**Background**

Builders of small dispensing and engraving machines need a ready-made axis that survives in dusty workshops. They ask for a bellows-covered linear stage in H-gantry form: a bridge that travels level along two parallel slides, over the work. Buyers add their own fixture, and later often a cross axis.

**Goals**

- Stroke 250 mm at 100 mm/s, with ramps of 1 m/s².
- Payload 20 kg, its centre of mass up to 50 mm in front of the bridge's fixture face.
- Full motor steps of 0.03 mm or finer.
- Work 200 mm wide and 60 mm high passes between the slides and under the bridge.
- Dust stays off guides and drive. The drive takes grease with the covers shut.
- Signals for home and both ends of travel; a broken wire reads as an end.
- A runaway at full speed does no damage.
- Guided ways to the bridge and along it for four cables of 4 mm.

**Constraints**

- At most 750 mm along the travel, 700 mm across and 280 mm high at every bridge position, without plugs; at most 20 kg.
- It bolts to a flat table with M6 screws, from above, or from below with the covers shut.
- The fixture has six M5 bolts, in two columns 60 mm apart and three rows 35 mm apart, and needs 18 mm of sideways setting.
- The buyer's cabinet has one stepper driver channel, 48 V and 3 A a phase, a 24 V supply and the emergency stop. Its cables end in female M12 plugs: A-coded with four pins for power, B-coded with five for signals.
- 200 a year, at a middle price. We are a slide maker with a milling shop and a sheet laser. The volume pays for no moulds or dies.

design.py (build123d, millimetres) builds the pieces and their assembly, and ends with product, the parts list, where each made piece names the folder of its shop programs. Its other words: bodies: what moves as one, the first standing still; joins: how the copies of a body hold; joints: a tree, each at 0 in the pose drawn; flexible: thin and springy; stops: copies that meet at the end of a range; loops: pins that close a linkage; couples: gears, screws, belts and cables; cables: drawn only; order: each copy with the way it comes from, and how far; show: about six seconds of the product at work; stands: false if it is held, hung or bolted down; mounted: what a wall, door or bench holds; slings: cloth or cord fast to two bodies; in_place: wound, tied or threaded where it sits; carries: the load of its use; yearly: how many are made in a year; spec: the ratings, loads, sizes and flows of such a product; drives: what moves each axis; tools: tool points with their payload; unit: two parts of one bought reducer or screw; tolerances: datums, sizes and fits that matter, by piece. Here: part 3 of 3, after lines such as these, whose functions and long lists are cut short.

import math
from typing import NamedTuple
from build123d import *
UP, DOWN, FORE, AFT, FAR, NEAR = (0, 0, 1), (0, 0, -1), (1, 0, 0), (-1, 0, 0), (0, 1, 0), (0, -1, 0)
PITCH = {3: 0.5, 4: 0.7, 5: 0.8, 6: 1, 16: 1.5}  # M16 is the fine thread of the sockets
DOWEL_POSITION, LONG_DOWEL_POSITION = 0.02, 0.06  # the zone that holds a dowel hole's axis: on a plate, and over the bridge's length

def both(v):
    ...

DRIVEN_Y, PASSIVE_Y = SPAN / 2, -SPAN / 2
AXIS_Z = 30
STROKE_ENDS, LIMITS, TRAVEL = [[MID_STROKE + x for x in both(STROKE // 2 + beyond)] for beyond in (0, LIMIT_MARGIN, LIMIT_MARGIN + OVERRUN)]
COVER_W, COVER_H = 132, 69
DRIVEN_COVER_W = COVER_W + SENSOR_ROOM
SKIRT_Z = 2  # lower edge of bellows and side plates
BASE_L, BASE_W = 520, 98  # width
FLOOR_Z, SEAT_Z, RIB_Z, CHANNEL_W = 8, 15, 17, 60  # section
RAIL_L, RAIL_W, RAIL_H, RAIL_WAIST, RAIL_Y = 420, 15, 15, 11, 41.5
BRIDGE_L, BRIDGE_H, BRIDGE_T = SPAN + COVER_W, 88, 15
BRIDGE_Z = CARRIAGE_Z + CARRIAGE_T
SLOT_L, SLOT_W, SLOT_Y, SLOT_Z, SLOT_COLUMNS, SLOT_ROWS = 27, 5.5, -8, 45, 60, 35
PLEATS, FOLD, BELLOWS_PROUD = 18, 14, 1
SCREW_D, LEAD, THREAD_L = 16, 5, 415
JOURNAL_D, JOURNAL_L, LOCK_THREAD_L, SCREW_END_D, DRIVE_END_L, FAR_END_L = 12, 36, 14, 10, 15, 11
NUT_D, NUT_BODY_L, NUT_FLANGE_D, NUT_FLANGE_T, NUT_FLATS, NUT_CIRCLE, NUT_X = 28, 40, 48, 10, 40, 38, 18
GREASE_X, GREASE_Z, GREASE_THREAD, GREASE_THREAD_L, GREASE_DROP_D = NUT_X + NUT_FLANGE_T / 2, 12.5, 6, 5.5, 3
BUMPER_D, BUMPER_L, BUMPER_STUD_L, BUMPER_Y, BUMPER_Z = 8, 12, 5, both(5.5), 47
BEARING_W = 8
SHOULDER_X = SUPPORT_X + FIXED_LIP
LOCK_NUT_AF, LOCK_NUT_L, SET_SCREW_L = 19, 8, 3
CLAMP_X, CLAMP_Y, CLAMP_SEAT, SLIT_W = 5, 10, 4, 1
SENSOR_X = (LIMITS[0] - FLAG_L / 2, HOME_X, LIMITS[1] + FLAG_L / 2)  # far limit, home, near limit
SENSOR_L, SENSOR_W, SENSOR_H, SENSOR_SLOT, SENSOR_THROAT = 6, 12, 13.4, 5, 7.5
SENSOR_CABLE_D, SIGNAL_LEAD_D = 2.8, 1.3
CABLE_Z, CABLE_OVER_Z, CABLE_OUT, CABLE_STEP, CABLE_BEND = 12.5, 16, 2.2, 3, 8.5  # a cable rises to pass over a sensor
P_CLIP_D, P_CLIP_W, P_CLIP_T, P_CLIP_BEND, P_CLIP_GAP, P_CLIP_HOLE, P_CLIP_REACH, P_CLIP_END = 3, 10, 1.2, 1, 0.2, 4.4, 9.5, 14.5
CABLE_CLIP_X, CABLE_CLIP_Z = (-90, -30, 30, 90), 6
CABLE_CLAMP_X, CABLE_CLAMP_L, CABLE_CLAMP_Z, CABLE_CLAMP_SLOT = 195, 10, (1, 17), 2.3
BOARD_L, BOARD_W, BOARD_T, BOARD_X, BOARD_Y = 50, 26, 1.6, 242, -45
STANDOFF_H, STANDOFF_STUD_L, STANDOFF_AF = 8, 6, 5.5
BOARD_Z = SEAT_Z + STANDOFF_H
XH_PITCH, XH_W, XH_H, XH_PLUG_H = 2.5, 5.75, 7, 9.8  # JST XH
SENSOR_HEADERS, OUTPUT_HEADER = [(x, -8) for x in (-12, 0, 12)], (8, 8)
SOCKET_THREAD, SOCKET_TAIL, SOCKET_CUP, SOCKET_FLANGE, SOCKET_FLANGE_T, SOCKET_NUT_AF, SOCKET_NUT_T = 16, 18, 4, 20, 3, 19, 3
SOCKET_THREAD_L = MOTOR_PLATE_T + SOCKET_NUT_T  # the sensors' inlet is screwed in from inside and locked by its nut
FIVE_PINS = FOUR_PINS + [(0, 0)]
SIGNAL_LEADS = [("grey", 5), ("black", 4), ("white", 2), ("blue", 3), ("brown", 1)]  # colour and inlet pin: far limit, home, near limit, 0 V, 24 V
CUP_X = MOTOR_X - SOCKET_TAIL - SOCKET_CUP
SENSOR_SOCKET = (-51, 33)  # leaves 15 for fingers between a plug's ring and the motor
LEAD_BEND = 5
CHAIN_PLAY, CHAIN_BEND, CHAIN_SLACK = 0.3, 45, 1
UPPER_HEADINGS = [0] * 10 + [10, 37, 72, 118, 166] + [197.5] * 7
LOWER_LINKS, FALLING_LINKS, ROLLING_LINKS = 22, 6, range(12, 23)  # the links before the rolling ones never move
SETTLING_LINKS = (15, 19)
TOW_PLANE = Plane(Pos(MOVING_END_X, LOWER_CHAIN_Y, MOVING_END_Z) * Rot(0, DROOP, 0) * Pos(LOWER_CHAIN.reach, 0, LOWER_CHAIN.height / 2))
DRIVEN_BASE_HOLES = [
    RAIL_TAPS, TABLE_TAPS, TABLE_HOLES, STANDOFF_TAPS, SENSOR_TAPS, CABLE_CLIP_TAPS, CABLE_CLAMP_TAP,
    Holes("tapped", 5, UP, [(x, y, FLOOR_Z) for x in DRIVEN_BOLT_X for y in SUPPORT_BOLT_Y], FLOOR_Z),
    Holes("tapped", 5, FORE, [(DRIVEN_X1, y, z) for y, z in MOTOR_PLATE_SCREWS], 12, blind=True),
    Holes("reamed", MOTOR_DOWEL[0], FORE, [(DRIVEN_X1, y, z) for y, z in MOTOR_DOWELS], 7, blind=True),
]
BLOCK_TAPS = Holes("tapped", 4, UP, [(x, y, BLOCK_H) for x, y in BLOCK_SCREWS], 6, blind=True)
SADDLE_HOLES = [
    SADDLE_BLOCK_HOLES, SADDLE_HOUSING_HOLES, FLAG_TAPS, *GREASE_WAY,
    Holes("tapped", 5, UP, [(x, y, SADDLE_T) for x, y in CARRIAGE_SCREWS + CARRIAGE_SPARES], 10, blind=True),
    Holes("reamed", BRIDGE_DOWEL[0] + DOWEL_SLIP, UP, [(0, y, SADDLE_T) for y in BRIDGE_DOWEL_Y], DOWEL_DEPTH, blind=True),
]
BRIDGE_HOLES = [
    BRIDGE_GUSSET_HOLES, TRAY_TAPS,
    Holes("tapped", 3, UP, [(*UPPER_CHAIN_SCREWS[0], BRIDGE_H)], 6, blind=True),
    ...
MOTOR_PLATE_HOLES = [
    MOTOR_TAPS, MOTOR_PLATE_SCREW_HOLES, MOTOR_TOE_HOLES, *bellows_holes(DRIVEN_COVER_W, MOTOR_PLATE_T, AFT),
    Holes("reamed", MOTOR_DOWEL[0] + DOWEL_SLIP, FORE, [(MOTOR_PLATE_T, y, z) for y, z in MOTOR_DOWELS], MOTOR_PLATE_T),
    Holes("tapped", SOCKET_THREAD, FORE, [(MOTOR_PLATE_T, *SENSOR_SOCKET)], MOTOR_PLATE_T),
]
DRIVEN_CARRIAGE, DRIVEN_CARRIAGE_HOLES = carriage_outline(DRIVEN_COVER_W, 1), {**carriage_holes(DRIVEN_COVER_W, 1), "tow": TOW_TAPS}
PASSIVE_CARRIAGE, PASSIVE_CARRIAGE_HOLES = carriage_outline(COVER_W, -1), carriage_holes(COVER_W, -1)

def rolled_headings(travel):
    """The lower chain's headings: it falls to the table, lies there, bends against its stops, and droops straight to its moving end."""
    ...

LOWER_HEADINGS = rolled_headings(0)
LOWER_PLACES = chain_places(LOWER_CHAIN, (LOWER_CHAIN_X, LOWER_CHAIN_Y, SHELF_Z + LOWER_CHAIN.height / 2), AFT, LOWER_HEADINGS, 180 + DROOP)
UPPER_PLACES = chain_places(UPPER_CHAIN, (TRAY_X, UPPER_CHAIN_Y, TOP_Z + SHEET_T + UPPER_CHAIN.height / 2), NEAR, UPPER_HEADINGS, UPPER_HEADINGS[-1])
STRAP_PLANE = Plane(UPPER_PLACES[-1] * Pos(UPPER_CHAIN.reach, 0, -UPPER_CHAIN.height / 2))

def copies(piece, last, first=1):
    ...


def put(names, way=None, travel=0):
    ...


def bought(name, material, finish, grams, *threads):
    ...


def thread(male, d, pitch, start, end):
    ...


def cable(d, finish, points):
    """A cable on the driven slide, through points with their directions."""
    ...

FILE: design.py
def sensor_cable(k):
    """From a sensor along the base's flank, over the sensors that follow, through the clamp, and over the board's edge into its plug."""
    x, outlet_y = SENSOR_X[k] + SENSOR_L / 2, -BASE_W / 2 - CABLE_OUT
    y, (header_x, header_y) = outlet_y - (2 - k) * CABLE_STEP, SENSOR_HEADERS[2 - k]
    plug = (BOARD_X + header_x, BOARD_Y + header_y, BOARD_Z + BOARD_T + XH_PLUG_H)
    riser, crown = BOARD_X + SENSOR_HEADERS[0][0] - 2 * CABLE_BEND, plug[2] + CABLE_BEND + (2 - k) * CABLE_STEP
    clips = [(at + dx, -BASE_W / 2 - P_CLIP_T - P_CLIP_D / 2, CABLE_CLIP_Z + P_CLIP_REACH) for at in CABLE_CLIP_X if at > x for dx in both(P_CLIP_W / 2)]
    run = [(x, outlet_y, CABLE_Z), *clips, *[(at + dx, y, CABLE_OVER_Z) for at in SENSOR_X[k + 1:] for dx in both(SENSOR_L / 2)],
           (CABLE_CLAMP_X - CABLE_CLAMP_L / 2, y, CABLE_Z), (riser - CABLE_BEND, y, CABLE_Z)]
    return cable(SENSOR_CABLE_D, "black rubber", [
        *[(at, FORE) for at in run], ((riser, y, CABLE_Z + CABLE_BEND), UP), ((riser, y, plug[2]), UP), (((riser + plug[0]) / 2, (y + plug[1]) / 2, crown), FORE), (plug, DOWN)])


def signal_lead(colour, pin, k):
    """From a pin of the board's output plug to its solder cup in the sensor socket."""
    x, y, z = BOARD_X + OUTPUT_HEADER[0] + (2 - k) * XH_PITCH, BOARD_Y + OUTPUT_HEADER[1], BOARD_Z + BOARD_T + XH_PLUG_H
    above, toward_key = FIVE_PINS[pin - 1]
    cup_y, cup_z = SENSOR_SOCKET[0] - toward_key, SENSOR_SOCKET[1] + above
    way = Vector(CUP_X - LEAD_BEND - x, cup_y - y).normalized()
    crown = Vector(x, y, z) + (way + Vector(UP)) * (LEAD_BEND + k * SIGNAL_LEAD_D / 2)
    return cable(SIGNAL_LEAD_D, f"{colour} plastic", [((x, y, z), UP), (tuple(crown), tuple(way)), ((CUP_X, cup_y, cup_z), FORE)])


def chain_hinge(k):
    bent = LOWER_HEADINGS[k - 1] - LOWER_HEADINGS[k - 2]
    back = CHAIN_SLACK if k - 1 in ROLLING_LINKS else 0  # the table keeps the first of them from bending back
    return {"name": f"chain link {k}", "type": "hinge", "on": f"chain link {k - 1}" if k - 1 in ROLLING_LINKS else "frame", "moves": f"chain link {k}",
            "at": tuple(LOWER_PLACES[k].position), "axis": FAR, "range": [-bent - back, CHAIN_BEND + CHAIN_SLACK - bent], "limp": True}


def pose(travel):
    """The bridge at that travel, with the lower chain rolled after it."""
    turn = [a - b for a, b in zip(rolled_headings(travel), LOWER_HEADINGS)]
    return {"travel": travel, **{f"chain link {k}": round(turn[k - 1] - turn[k - 2], 2) for k in ROLLING_LINKS if k not in SETTLING_LINKS}}


def dowelled(patterns, position=DOWEL_POSITION):
    """The close tolerances of a piece's reamed holes."""
    return {"general": "ISO 2768-mK", "features": [
        {"at": tuple(Vector(at) - Vector(holes.out) * holes.depth / 2), "size": "H7", "position": position} for holes in patterns if holes.kind == "reamed" for at in holes.mouths]}


def heading_of(place, sign=1):
    return tuple(place.x_axis.direction * sign)


BRIGHT = ["Driven base", "Passive base", "Saddle", "End block", "Stop block", "Nut housing", "Fixed support", "Floating support", "Bearing cover",
          "Driven carriage plate", "Passive carriage plate", "Bridge", "Gusset", "Tab gusset", "Chain tab"]
MADE = {
    **{name: ("aluminium 6061-T6", "aluminium") for name in BRIGHT},
    **{name: ("aluminium 6061-T6", "#909496 anodised aluminium") for name in ("Passive end plate", "Driven end plate", "Motor plate")},
    **{name: ("aluminium 6061-T6", "dark grey anodised aluminium") for name in ("Driven side plate", "Passive side plate", "Inner side plate")},
    **{name: ("stainless steel 304", "stainless steel") for name in ("Chain tray", "Chain strap", "Guide rod", "Sensor flag")},
    **{name: ("steel DC01", "black paint") for name in ("Driven bellows frame", "Passive bellows frame", "Tow bracket")},
    "Chain support": ("aluminium 6063-T6", "aluminium"),
    "Cable clamp": ("acetal (POM)", "black plastic"),
    "Bearing spacer": ("steel C45", "blackened steel"),
    "Junction board": ("FR4", "green plastic"),
}
STANDARD = {
    "ISO4762 M3x10": ["Cover screw"], "ISO4762 M3x12": ["Clamp screw"], "ISO4762 M4x10": ["Motor screw"], "ISO4762 M4x12": ["Gusset foot screw"],
    "ISO4762 M4x16": ["Rail screw", "Block screw", "Gusset screw"], "ISO4762 M4x20": ["Passive end screw", "Driven end screw"],
    "ISO4762 M5x12": ["Housing screw", "Carriage screw"], "ISO4762 M5x20": ["Flange screw"], "ISO4762 M5x30": ["Support bolt", "End block bolt", "Stop block bolt"], "ISO4762 M6x16": ["Bridge screw"],
    "ISO7380 M3x6": ["End frame screw", "Carriage frame screw", "Tray screw", "Flag screw", "Board screw"], "ISO7380 M3x5": ["Tray nut screw", "Strap screw"],
    "ISO7380 M3x8": ["Side plate screw", "Upper chain screw", "Sensor screw"], "ISO7380 M3x10": ["Tow bracket screw"],
    "ISO7380 M4x8": ["Lower chain screw", "Moving end screw", "Clip screw"], "ISO10642 M3x12": ["Chain support screw"],
    "ISO10642 M3x16": ["Tab screw", "Cable clamp screw"], "ISO10642 M5x16": ["Motor plate screw"], "ISO4026 M3x3": ["Set screw"],
    "ISO2338 3x12": ["Motor plate dowel"], "ISO2338 5x22": ["Bridge dowel"], "CLINCH M4": ["Tow clinch nut"], "ORING 6x2": ["Grease ring"],
    "BEARING 6000": ["Floating bearing inner ring", "Floating bearing outer ring"],
}
PLATED = ["Carriage screw", "Gusset screw", "Tab screw", "Tray screw", "Side plate screw", "End frame screw", "Carriage frame screw", "Motor screw", "Motor plate screw",
          "Driven end screw", "Passive end screw", "Lower chain screw", "Moving end screw", "Chain support screw", "Upper chain screw", "Tray nut screw", "Strap screw"]
MOTOR = "NEMA stepper motor 23, 57 x 50, D shaft 8, 0.9 N m, 2.8 A, with M12 A male connector"
BALL_SCREW = f"ball screw and nut 16 x 5, thread {THREAD_L} long, 13.5 kN"
COUPLING = "clamping jaw coupling 30 x 33, bores 8 and 10, 7.5 N m"
FIXED_BEARING = "angular contact ball bearing 7001, 12 x 28 x 8, sealed, matched for pairing"
LOWER_CHAIN_NAME, UPPER_CHAIN_NAME = "open drag chain 18 x 25, R45, with pivoting end brackets", "half-closed drag chain 15 x 20, R30, with end brackets"
BELLOWS = ["Driven far bellows", "Driven near bellows", "Passive far bellows", "Passive near bellows"]
SENSOR_INLET = "circular connector M12 B, male, 5 pins, panel, rear mount, 60 V, 4 A"
SENSOR_SOCKET_PARTS = {
    "shell": ("brass, nickel plated", "nickel", 17.1, thread(True, SOCKET_THREAD, PITCH[SOCKET_THREAD], (0, 0, -SOCKET_THREAD_L), (0, 0, 0))),
    "insert": ("pa66", "black plastic", 2), "contacts": ("brass, gold plated", "gold", 0.9),
    "nut": ("brass, nickel plated", "nickel", 2.8, thread(False, SOCKET_THREAD, PITCH[SOCKET_THREAD], (0, 0, 0), (0, 0, SOCKET_NUT_T))),
}
MOTOR_SOCKET_PARTS = {"shell": ("brass, nickel plated", "nickel", 8), "insert": ("pa66", "black plastic", 0.4), "contacts": ("brass, gold plated", "gold", 0.4)}
MOTOR_COPIES = ["Motor front cap-1", "Motor stator-1", "Motor rear cap-1", "Motor rotor-1", *[f"Motor socket {part}-1" for part in MOTOR_SOCKET_PARTS]]
COUPLING_COPIES = ["Coupling screw hub-1", "Coupling spider-1", "Coupling motor hub-1"]
LOWER_CHAIN_COPIES = ["Lower chain fixed end-1", *copies("Lower chain link", len(LOWER_HEADINGS)), "Lower chain moving end-1"]
UPPER_CHAIN_COPIES = ["Upper chain fixed end-1", *copies("Upper chain link", len(UPPER_HEADINGS)), "Upper chain moving end-1"]
PAYLOAD_KG, SPEED = 20, 100
SHOW_STEP = 5
HOLDING_TORQUE, SCREW_EFFICIENCY = 0.9, 0.9
PEAK_THRUST = round(HOLDING_TORQUE * 2 * math.pi * SCREW_EFFICIENCY / LEAD * 1000, -1)

product = {
    "name": "Bellows-covered H gantry linear stage",
    "yearly": 200,
    "pieces": {
        **{name: {"folder": name.lower().replace(" ", "_"), "material": material, "finish": finish} for name, (material, finish) in MADE.items()},
        **{name: {"bought": standard, **({"finish": "zinc steel"} if name in PLATED else {})} for standard, names in STANDARD.items() for name in names},
        "Rail": bought("profile rail 15, 420 long", "bearing steel", "ground steel", 610),
        "Ball block": bought("ball carriage for profile rail 15, 34 x 55, 10.8 kN", "bearing steel", "ground steel", 180,
                             *[thread(False, 4, PITCH[4], (x, y, z), (x, y, z - BLOCK_TAPS.depth)) for x, y, z in BLOCK_TAPS.mouths]),
        "Ball screw": bought(BALL_SCREW, "bearing steel", "bright steel", 675, thread(True, SCREW_D, LEAD, (0, 0, 0), (-THREAD_L, 0, 0)),
                             thread(True, JOURNAL_D, 1, (JOURNAL_L, 0, 0), (JOURNAL_L - LOCK_THREAD_L, 0, 0))),
        "Ball nut": bought(BALL_SCREW, "bearing steel", "grey steel", 220, thread(False, SCREW_D, LEAD, (NUT_FLANGE_T, 0, 0), (-NUT_BODY_L, 0, 0))),
        "Fixed bearing inner ring": bought(FIXED_BEARING, "bearing steel", "ground steel", 6),
        "Fixed bearing outer ring": bought(FIXED_BEARING, "bearing steel", "ground steel", 15),
        "Shaft seal": bought("shaft seal 16 x 22 x 3, NBR", "rubber NBR", "black rubber", 1),
        "Lock nut": bought("bearing lock nut M12x1, square 19", "steel C45", "blackened steel", 14, thread(False, JOURNAL_D, 1, (0, 0, 0), (LOCK_NUT_L, 0, 0)),
                           thread(False, 3, PITCH[3], (LOCK_NUT_L / 2, 0, LOCK_NUT_AF / 2), (LOCK_NUT_L / 2, 0, JOURNAL_D / 2))),
        "Circlip": {**bought("shaft circlip DIN 471 10 x 1, groove 9.6 x 1.1", "spring steel", "blackened spring steel", 0.4), "flexible": True},
        "Bumper": bought(f"polyurethane bumper {BUMPER_D} x {BUMPER_L} with M3 stud", "polyurethane rubber", "#c8781e plastic", 1, thread(True, 3, PITCH[3], (0, 0, 0), (0, 0, -BUMPER_STUD_L))),
        **{name: bought(COUPLING, "aluminium", "aluminium", 21, thread(False, 3, PITCH[3], (CLAMP_X, CLAMP_Y, -SLIT_W / 2), (CLAMP_X, CLAMP_Y, -CLAMP_Y)))
           for name in ("Coupling screw hub", "Coupling motor hub")},
        "Coupling spider": bought(COUPLING, "TPU", "red plastic", 4),
        "Motor front cap": bought(MOTOR, "die-cast aluminium", "aluminium", 65),
        "Motor stator": bought(MOTOR, "laminated steel", "black paint", 340),
        "Motor rear cap": bought(MOTOR, "die-cast aluminium", "aluminium", 70),
        "Motor rotor": bought(MOTOR, "steel", "ground steel", 175),
        **{f"Motor socket {part}": bought(MOTOR, *rest) for part, rest in MOTOR_SOCKET_PARTS.items()},
        **{name: bought(f"folded bellows cover {width} x {COVER_H - SKIRT_Z}, {PLEATS} pleats with PVC stiffeners, 45 closed, coated polyester fabric", "fabric", "#0c1424 plastic", 90)
           for name, width in zip(BELLOWS, (DRIVEN_COVER_W, DRIVEN_COVER_W, COVER_W, COVER_W))},
        **{f"Lower chain {part}": bought(LOWER_CHAIN_NAME, "PA6-GF30", "#20262c plastic", 13) for part in ("fixed end", "link", "moving end")},
        **{f"Upper chain {part}": bought(UPPER_CHAIN_NAME, "PA6-GF30", "#2c343c plastic", 6) for part in ("fixed end", "link", "moving end")},
        **{name: {"bought": "CLINCH M3", "material": "precipitation-hardened stainless steel", "finish": "stainless steel"} for name in ("Tray clinch nut", "Strap clinch nut")},  # the grade for stainless sheet, to 90 HRB
        **{name: bought(f"slotted photo sensor, 5 mm slot, NPN, conducts while {state}, 24 V 15 mA", "PBT", "black plastic", 3)
           for name, state in (("Limit sensor", "lit"), ("Home sensor", "dark"))},
        "Cable clip": {**bought("nylon P-clip 3 mm, 10 wide, M4, black", "pa6", "black plastic", 0.5), "flexible": True},
        "Standoff": bought("male-female hexagon standoff M3 x 8 + 6, 5.5 across flats, brass", "brass", "brass", 1.8,
                           thread(True, 3, PITCH[3], (0, 0, -1.5 * PITCH[3]), (0, 0, -STANDOFF_STUD_L)), thread(False, 3, PITCH[3], (0, 0, STANDOFF_H), (0, 0, STANDOFF_H - STANDOFF_STUD_L))),
        "Sensor connector": bought("JST XH header and plug, 3 pins, 3 A", "PA6", "white plastic", 0.6),
        "Output connector": bought("JST XH header and plug, 5 pins, 3 A", "PA6", "white plastic", 0.9),
        **{f"Sensor socket {part}": bought(SENSOR_INLET, *rest) for part, rest in SENSOR_SOCKET_PARTS.items()},
        "Grease nipple": bought("grease nipple M6, DIN 71412 A, straight", "zinc steel", "zinc steel", 3.1,
                                thread(True, GREASE_THREAD, PITCH[GREASE_THREAD], (0, 0, -GREASE_THREAD_L), (0, 0, 0))),
    },
    "bodies": {
        "frame": ["Driven base-1", "Passive base-1"],
        "bridge": [
            "Bridge-1", *copies("Ball block", 8), *copies("Saddle", 2), *copies("Block screw", 32), "Ball nut-1", "Nut housing-1", *copies("Flange screw", 6), *copies("Housing screw", 4),
            "Driven carriage plate-1", "Passive carriage plate-1", *copies("Carriage screw", 8), *copies("Bridge screw", 4), *copies("Bridge dowel", 4),
            *copies("Gusset", 3), "Tab gusset-1", *copies("Gusset screw", 12), *copies("Gusset foot screw", 8), "Chain tab-1", *copies("Tab screw", 2),
            "Driven side plate-1", "Passive side plate-1", *copies("Inner side plate", 2), *copies("Side plate screw", 8),
            *copies("Driven bellows frame", 4, 3), *copies("Passive bellows frame", 4, 3), *copies("Carriage frame screw", 12),
            "Chain tray-1", *copies("Tray screw", 2), "Tray clinch nut-1", *UPPER_CHAIN_COPIES, "Upper chain screw-1", "Tray nut screw-1",
            "Chain strap-1", *copies("Strap clinch nut", 4), *copies("Strap screw", 4), "Sensor flag-1", *copies("Flag screw", 2),
            "Lower chain moving end-1", *copies("Moving end screw", 2), "Tow bracket-1", *copies("Tow bracket screw", 2), *copies("Tow clinch nut", 2), "Grease ring-1", "Grease nipple-1"],
        **{f"chain link {k}": [LOWER_CHAIN_COPIES[k]] for k in ROLLING_LINKS},
        "spindle": ["Ball screw-1", *copies("Fixed bearing inner ring", 2), "Bearing spacer-1", "Lock nut-1", "Set screw-1", "Floating bearing inner ring-1", "Circlip-1",
                    *COUPLING_COPIES, *copies("Clamp screw", 2), "Motor rotor-1"],
    },

    "joins": [
        ["Coupling screw hub-1", "Ball screw-1", "clamp"], ["Coupling motor hub-1", "Motor rotor-1", "clamp"],
        ["Shaft seal-1", "Bearing cover-1", "press"],
        # The m6 dowels are only a drive fit in their H7 holes; the motor's flange and the saddles shut them in
        *[[dowel, "Driven base-1", "press"] for dowel in copies("Motor plate dowel", 2)],
        *[[dowel, "Driven carriage plate-1", "press"] for dowel in copies("Bridge dowel", 2)],
        *[[dowel, "Passive carriage plate-1", "press"] for dowel in copies("Bridge dowel", 4, 3)],
        # The sheet flows into the clinch nut's undercut as it is pressed
        *[[nut, "Chain tray-1", "press"] for nut in ("Tray clinch nut-1", *copies("Strap clinch nut", 2))],
        *[[nut, "Chain strap-1", "press"] for nut in copies("Strap clinch nut", 4, 3)], *[[nut, "Tow bracket-1", "press"] for nut in copies("Tow clinch nut", 2)],
        # These links hinge like the others, but the travel never bends them
        *[[a, b, "snap"] for chain in (LOWER_CHAIN_COPIES[:ROLLING_LINKS[0]], UPPER_CHAIN_COPIES) for a, b in zip(chain, chain[1:])],
        # Each sealed socket is sold with its insert and contacts potted in
        *[[f"{socket} {part}-1", f"{socket} insert-1", "glue"] for socket in ("Sensor socket", "Motor socket") for part in ("shell", "contacts")],
        # Only the header of each connector is soldered; its plug pulls out
        *[[header, "Junction board-1", "solder"] for header in (*copies("Sensor connector", 3), "Output connector-1")],
    ],
    "tolerances": {
        "Bridge": dowelled(BRIDGE_HOLES, LONG_DOWEL_POSITION), "Saddle": dowelled(SADDLE_HOLES),
        "Driven carriage plate": dowelled(DRIVEN_CARRIAGE_HOLES.values()), "Passive carriage plate": dowelled(PASSIVE_CARRIAGE_HOLES.values()),
        "Driven base": dowelled(DRIVEN_BASE_HOLES), "Motor plate": dowelled(MOTOR_PLATE_HOLES),
    },
    "joints": [
        {"name": "travel", "type": "slide", "on": "frame", "moves": "bridge", "at": [0, DRIVEN_Y + RAIL_Y, SEAT_Z + RAIL_H], "axis": FORE, "range": TRAVEL},
        {"name": "spindle", "type": "hinge", "on": "frame", "moves": "spindle", "at": [SHOULDER_X + BEARING_W, DRIVEN_Y, AXIS_Z], "axis": FORE},
        *[chain_hinge(k) for k in ROLLING_LINKS],  # the stops that keep a run straight lie inside the bought links
    ],
    "loops": [{"between": [f"chain link {ROLLING_LINKS[-1]}", "bridge"], "at": tuple(LOWER_PLACES[-1].position), "axis": FAR}],
    "couples": [{"follows": "spindle", "drive": "travel", "ratio": -360 / LEAD, "between": ["Ball screw-1", "Ball nut-1"], "unit": True}],
    "stops": [{"joint": "travel", "at": TRAVEL[1], "between": ["Saddle-1", "Bumper-1"]}, {"joint": "travel", "at": TRAVEL[0], "between": ["Saddle-1", "Bumper-3"]}],
    "slings": [[f"{name}-1", "frame", "bridge"] for name in BELLOWS],
    # Peak is the stepper's holding torque through the screw; at 100 mm/s it gives about a third.
    "drives": [{"joint": "travel", "by": ["Motor stator-1", "Motor rotor-1"], "rated": round(PEAK_THRUST / 3), "peak": PEAK_THRUST, "speed": SPEED, "brake": False}],
    "tools": [{"on": "Bridge-1", "at": [-BRIDGE_T / 2, SLOT_Y, BRIDGE_Z + SLOT_Z], "payload_kg": PAYLOAD_KG}],
    "carries": [{"on": ["Bridge-1"], "newtons": 10 * PAYLOAD_KG}],
    # The cabinet holds both fused supplies, the step driver and the emergency stop, whose relay cuts the driver's 48 V.
    # 48 V, 2.8 A a phase at its crest: driver > the cabinet's screened cable, A+ A- B+ B- > Motor socket (4 A), wired inside the motor, which has no brake or encoder.
    # 24 V, 0.1 A: supply > Sensor socket (pin 1: 24 V, 2: near limit, 3: 0 V, 4: home, 5: far limit) > five leads > Junction board J1, fuse and polarity diode.
    # Near limit, home and far limit: J2, J3 and J4 > a three-core cable each (24 V, 0 V, signal); the limits conduct until the flag cuts their beam, home only while it does.
    "cables": [
        *[sensor_cable(k) for k in range(3)],
        *[signal_lead(colour, pin, k) for k, (colour, pin) in enumerate(SIGNAL_LEADS)],
    ],
    # Screws in metal go in with medium threadlocker
    # Support bolts and flange screws get their last turn once the saddle has been run to each end
    "order": [
        put(["Driven base-1", "Passive base-1"]), put(copies("Rail", 4), UP, 30), put(copies("Rail screw", 28), UP, 30),
        put(copies("Ball block", 8)[::2], AFT, 330), put(copies("Ball block", 8)[1::2], AFT, 330),
        {"group": "cover", "steps": [put("Bearing cover-1"), put("Shaft seal-1", AFT, 20)]},
        {"group": "fixed end", "steps": [
            put("Fixed support-1"), *[put([f"Fixed bearing inner ring-{k}", f"Fixed bearing outer ring-{k}"], FORE, 30) for k in (1, 2)],
            put("@cover", FORE, 20), put(copies("Cover screw", 4), FORE, 20), put(copies("Bumper", 2), AFT, 20)]},
        {"group": "floating end", "steps": [put("Floating support-1"), put(copies("Bumper", 4, 3), FORE, 20)]},
        {"group": "screw drive", "steps": [
            put(["Ball screw-1", "Ball nut-1"]), put("Nut housing-1", AFT, 270), put(copies("Flange screw", 6), FORE, 30),
            put("@fixed end", FORE, 80), put("Bearing spacer-1", FORE, 50), put("Lock nut-1", FORE, 40), put("Set screw-1", UP, 20),
            put(["Floating bearing inner ring-1", "Floating bearing outer ring-1"], AFT, 25), put("Circlip-1", AFT, 15), put("@floating end", AFT, 40),
            put(COUPLING_COPIES, FORE, 30), put("Clamp screw-1", FAR, 30)]},
        put("@screw drive", UP, 80), put(copies("Support bolt", 8), UP, 60),
        put(copies("Limit sensor", 2) + ["Home sensor-1"] + copies("Cable clip", 4) + ["Cable clamp-1"], NEAR, 20), put(copies("Sensor screw", 6) + copies("Clip screw", 4) + ["Cable clamp screw-1"], NEAR, 20),
        {"group": "board", "steps": [put("Junction board-1"), put([*copies("Sensor connector", 3), "Output connector-1"], UP, 20)]},
        put(copies("Standoff", 2), UP, 30), put("@board", UP, 60), put(copies("Board screw", 2), UP, 30),
        *[{"group": f"stop {k}", "steps": [put(f"Stop block-{k}"), put(copies("Bumper", 2 * k + 4, 2 * k + 3), inward, 20)]} for k, inward in ((1, AFT), (2, FORE))],
        put("@stop 1", UP, 40), put("@stop 2", UP, 40), put(copies("Stop block bolt", 4), UP, 60),
        # Each saddle is pushed with its shoulder against the blocks while their screws are tightened
        put("Grease ring-1", UP, 20), put(copies("Saddle", 2), UP, 40), put(copies("Block screw", 32) + copies("Housing screw", 4), UP, 30),
        {"group": "driven end", "steps": [
            put("Driven end plate-1"), put("End block-3", FORE, 20), put(copies("Driven end screw", 2), FORE, 30)]},
        *[{"group": f"passive end {k}", "steps": [put(f"Passive end plate-{k}"), put(f"End block-{k}", inward, 20), put(copies("Passive end screw", 2 * k, 2 * k - 1), inward, 30)]}
          for k, inward in ((1, AFT), (2, FORE))],
        put("@driven end", UP, 40), put("@passive end 2", UP, 40), put(copies("End block bolt", 6, 3), UP, 50),
        put(copies("Guide rod", 4), FORE, BASE_L), put("@passive end 1", FORE, 30), put(copies("End block bolt", 2), UP, 50),
        {"group": "motor plate", "steps": [
            put("Motor plate-1"), put([f"Sensor socket {part}-1" for part in SENSOR_SOCKET_PARTS], AFT, 30),
            put("Chain support-1", AFT, 20), put(copies("Chain support screw", 2), FORE, 30)]},
        put(copies("Motor plate dowel", 2), FORE, 20), put("@motor plate", FORE, 30), put(copies("Motor plate screw", 2), FORE, 30),
        put(MOTOR_COPIES, FORE, 40), put(copies("Motor screw", 4), FORE, 70), put("Clamp screw-2", UP, 30),
        put("Sensor flag-1", NEAR, 20), put(copies("Flag screw", 2), NEAR, 20),
        {"group": "gantry", "steps": [
            put("Bridge-1"), put([*copies("Gusset", 3), "Tab gusset-1"], FORE, 30), put(copies("Gusset screw", 12), AFT, 30),
            put(["Driven carriage plate-1", "Passive carriage plate-1"], DOWN, 30), put(copies("Bridge dowel", 4), DOWN, 30),
            put(copies("Bridge screw", 4) + copies("Gusset foot screw", 8), DOWN, 30)]},
        put("@gantry", UP, 50), put(copies("Carriage screw", 8), UP, 30),
        put([f"{name}-1" for name in BELLOWS], UP, 90), put(copies("Driven bellows frame", 4) + copies("Passive bellows frame", 4), UP, 90),
        # The heads lie in the first fold; the pleats are pushed back for the key
        put(copies("End frame screw", 5) + copies("End frame screw", 15, 11) + copies("Carriage frame screw", 6, 4) + copies("Carriage frame screw", 12, 10), FORE, 8),
        put(copies("End frame screw", 10, 6) + copies("End frame screw", 20, 16) + copies("Carriage frame screw", 3) + copies("Carriage frame screw", 9, 7), AFT, 8),
        {"put": ["Driven side plate-1"], "path": [[0, 4, 0], [0, 0, 160]]}, put("Inner side plate-2", FAR, 60), put(copies("Side plate screw", 4) + ["Grease nipple-1"], FAR, 20),
        put(["Inner side plate-1", "Passive side plate-1"], NEAR, 60), put(copies("Side plate screw", 8, 5), NEAR, 20),
        put("Chain tab-1", UP, 40), put(copies("Tab screw", 2), UP, 25),
        {"group": "tow", "steps": [
            put("Tow bracket-1"), put(copies("Tow clinch nut", 2), tuple(TOW_PLANE.z_dir), 10),
            put(LOWER_CHAIN_COPIES[-1], tuple(-TOW_PLANE.z_dir), 20), put(copies("Moving end screw", 2), tuple(-TOW_PLANE.z_dir), 30)]},
        put("@tow", FAR, 50), put(copies("Tow bracket screw", 2), FAR, 50),
        {"group": "tray", "steps": [put("Chain tray-1"), put("Tray clinch nut-1", DOWN, 10), put(copies("Strap clinch nut", 2), AFT, 10)]},
        put("@tray", UP, 30), put(copies("Tray screw", 2), UP, 30),
        # The chains come with their eyes already sprung over their pins, and are laid in whole
        {"group": "upper chain", "steps": [
            put("Chain strap-1"), put(copies("Strap clinch nut", 4, 3), tuple(-STRAP_PLANE.z_dir), 10),
            put(UPPER_CHAIN_COPIES[-1], tuple(STRAP_PLANE.z_dir), 20), put(copies("Strap screw", 4, 3), tuple(STRAP_PLANE.z_dir), 30),
            *[put(link, heading_of(at, -1), 20) for link, at in zip(UPPER_CHAIN_COPIES[-2::-1], UPPER_PLACES[-2::-1])]]},
        put("@upper chain", UP, 30), put(["Upper chain screw-1", "Tray nut screw-1"], UP, 30), put(copies("Strap screw", 2), FORE, 20),
        put(LOWER_CHAIN_COPIES[0], UP, 30), put(copies("Lower chain screw", 2), UP, 40),
        *[{"put": [link], "in_place": "opened"} if k in ROLLING_LINKS else put(link, heading_of(LOWER_PLACES[k]), 20) for k, link in enumerate(LOWER_CHAIN_COPIES[1:-1], 1)],
    ],
    "show": [{"move": pose(x), "seconds": SHOW_STEP / SPEED, "steady": True}
             for x in (*range(SHOW_STEP, STROKE_ENDS[1], SHOW_STEP), *range(STROKE_ENDS[1], STROKE_ENDS[0], -SHOW_STEP), *range(STROKE_ENDS[0], 1, SHOW_STEP))],
    "stands": False,
    "mounted": ["Driven base-1", "Passive base-1"],  # by the buyer's bolts; the passive base last, after the bridge has set it parallel
    "spec": {
        "grams": 17000,
        "volts": 48, "mates": [["Motor plate-1", "NEMA 23"]],
        "loads": [{"on": "Nut housing-1", "newtons": PEAK_THRUST, "way": FORE}]},
}
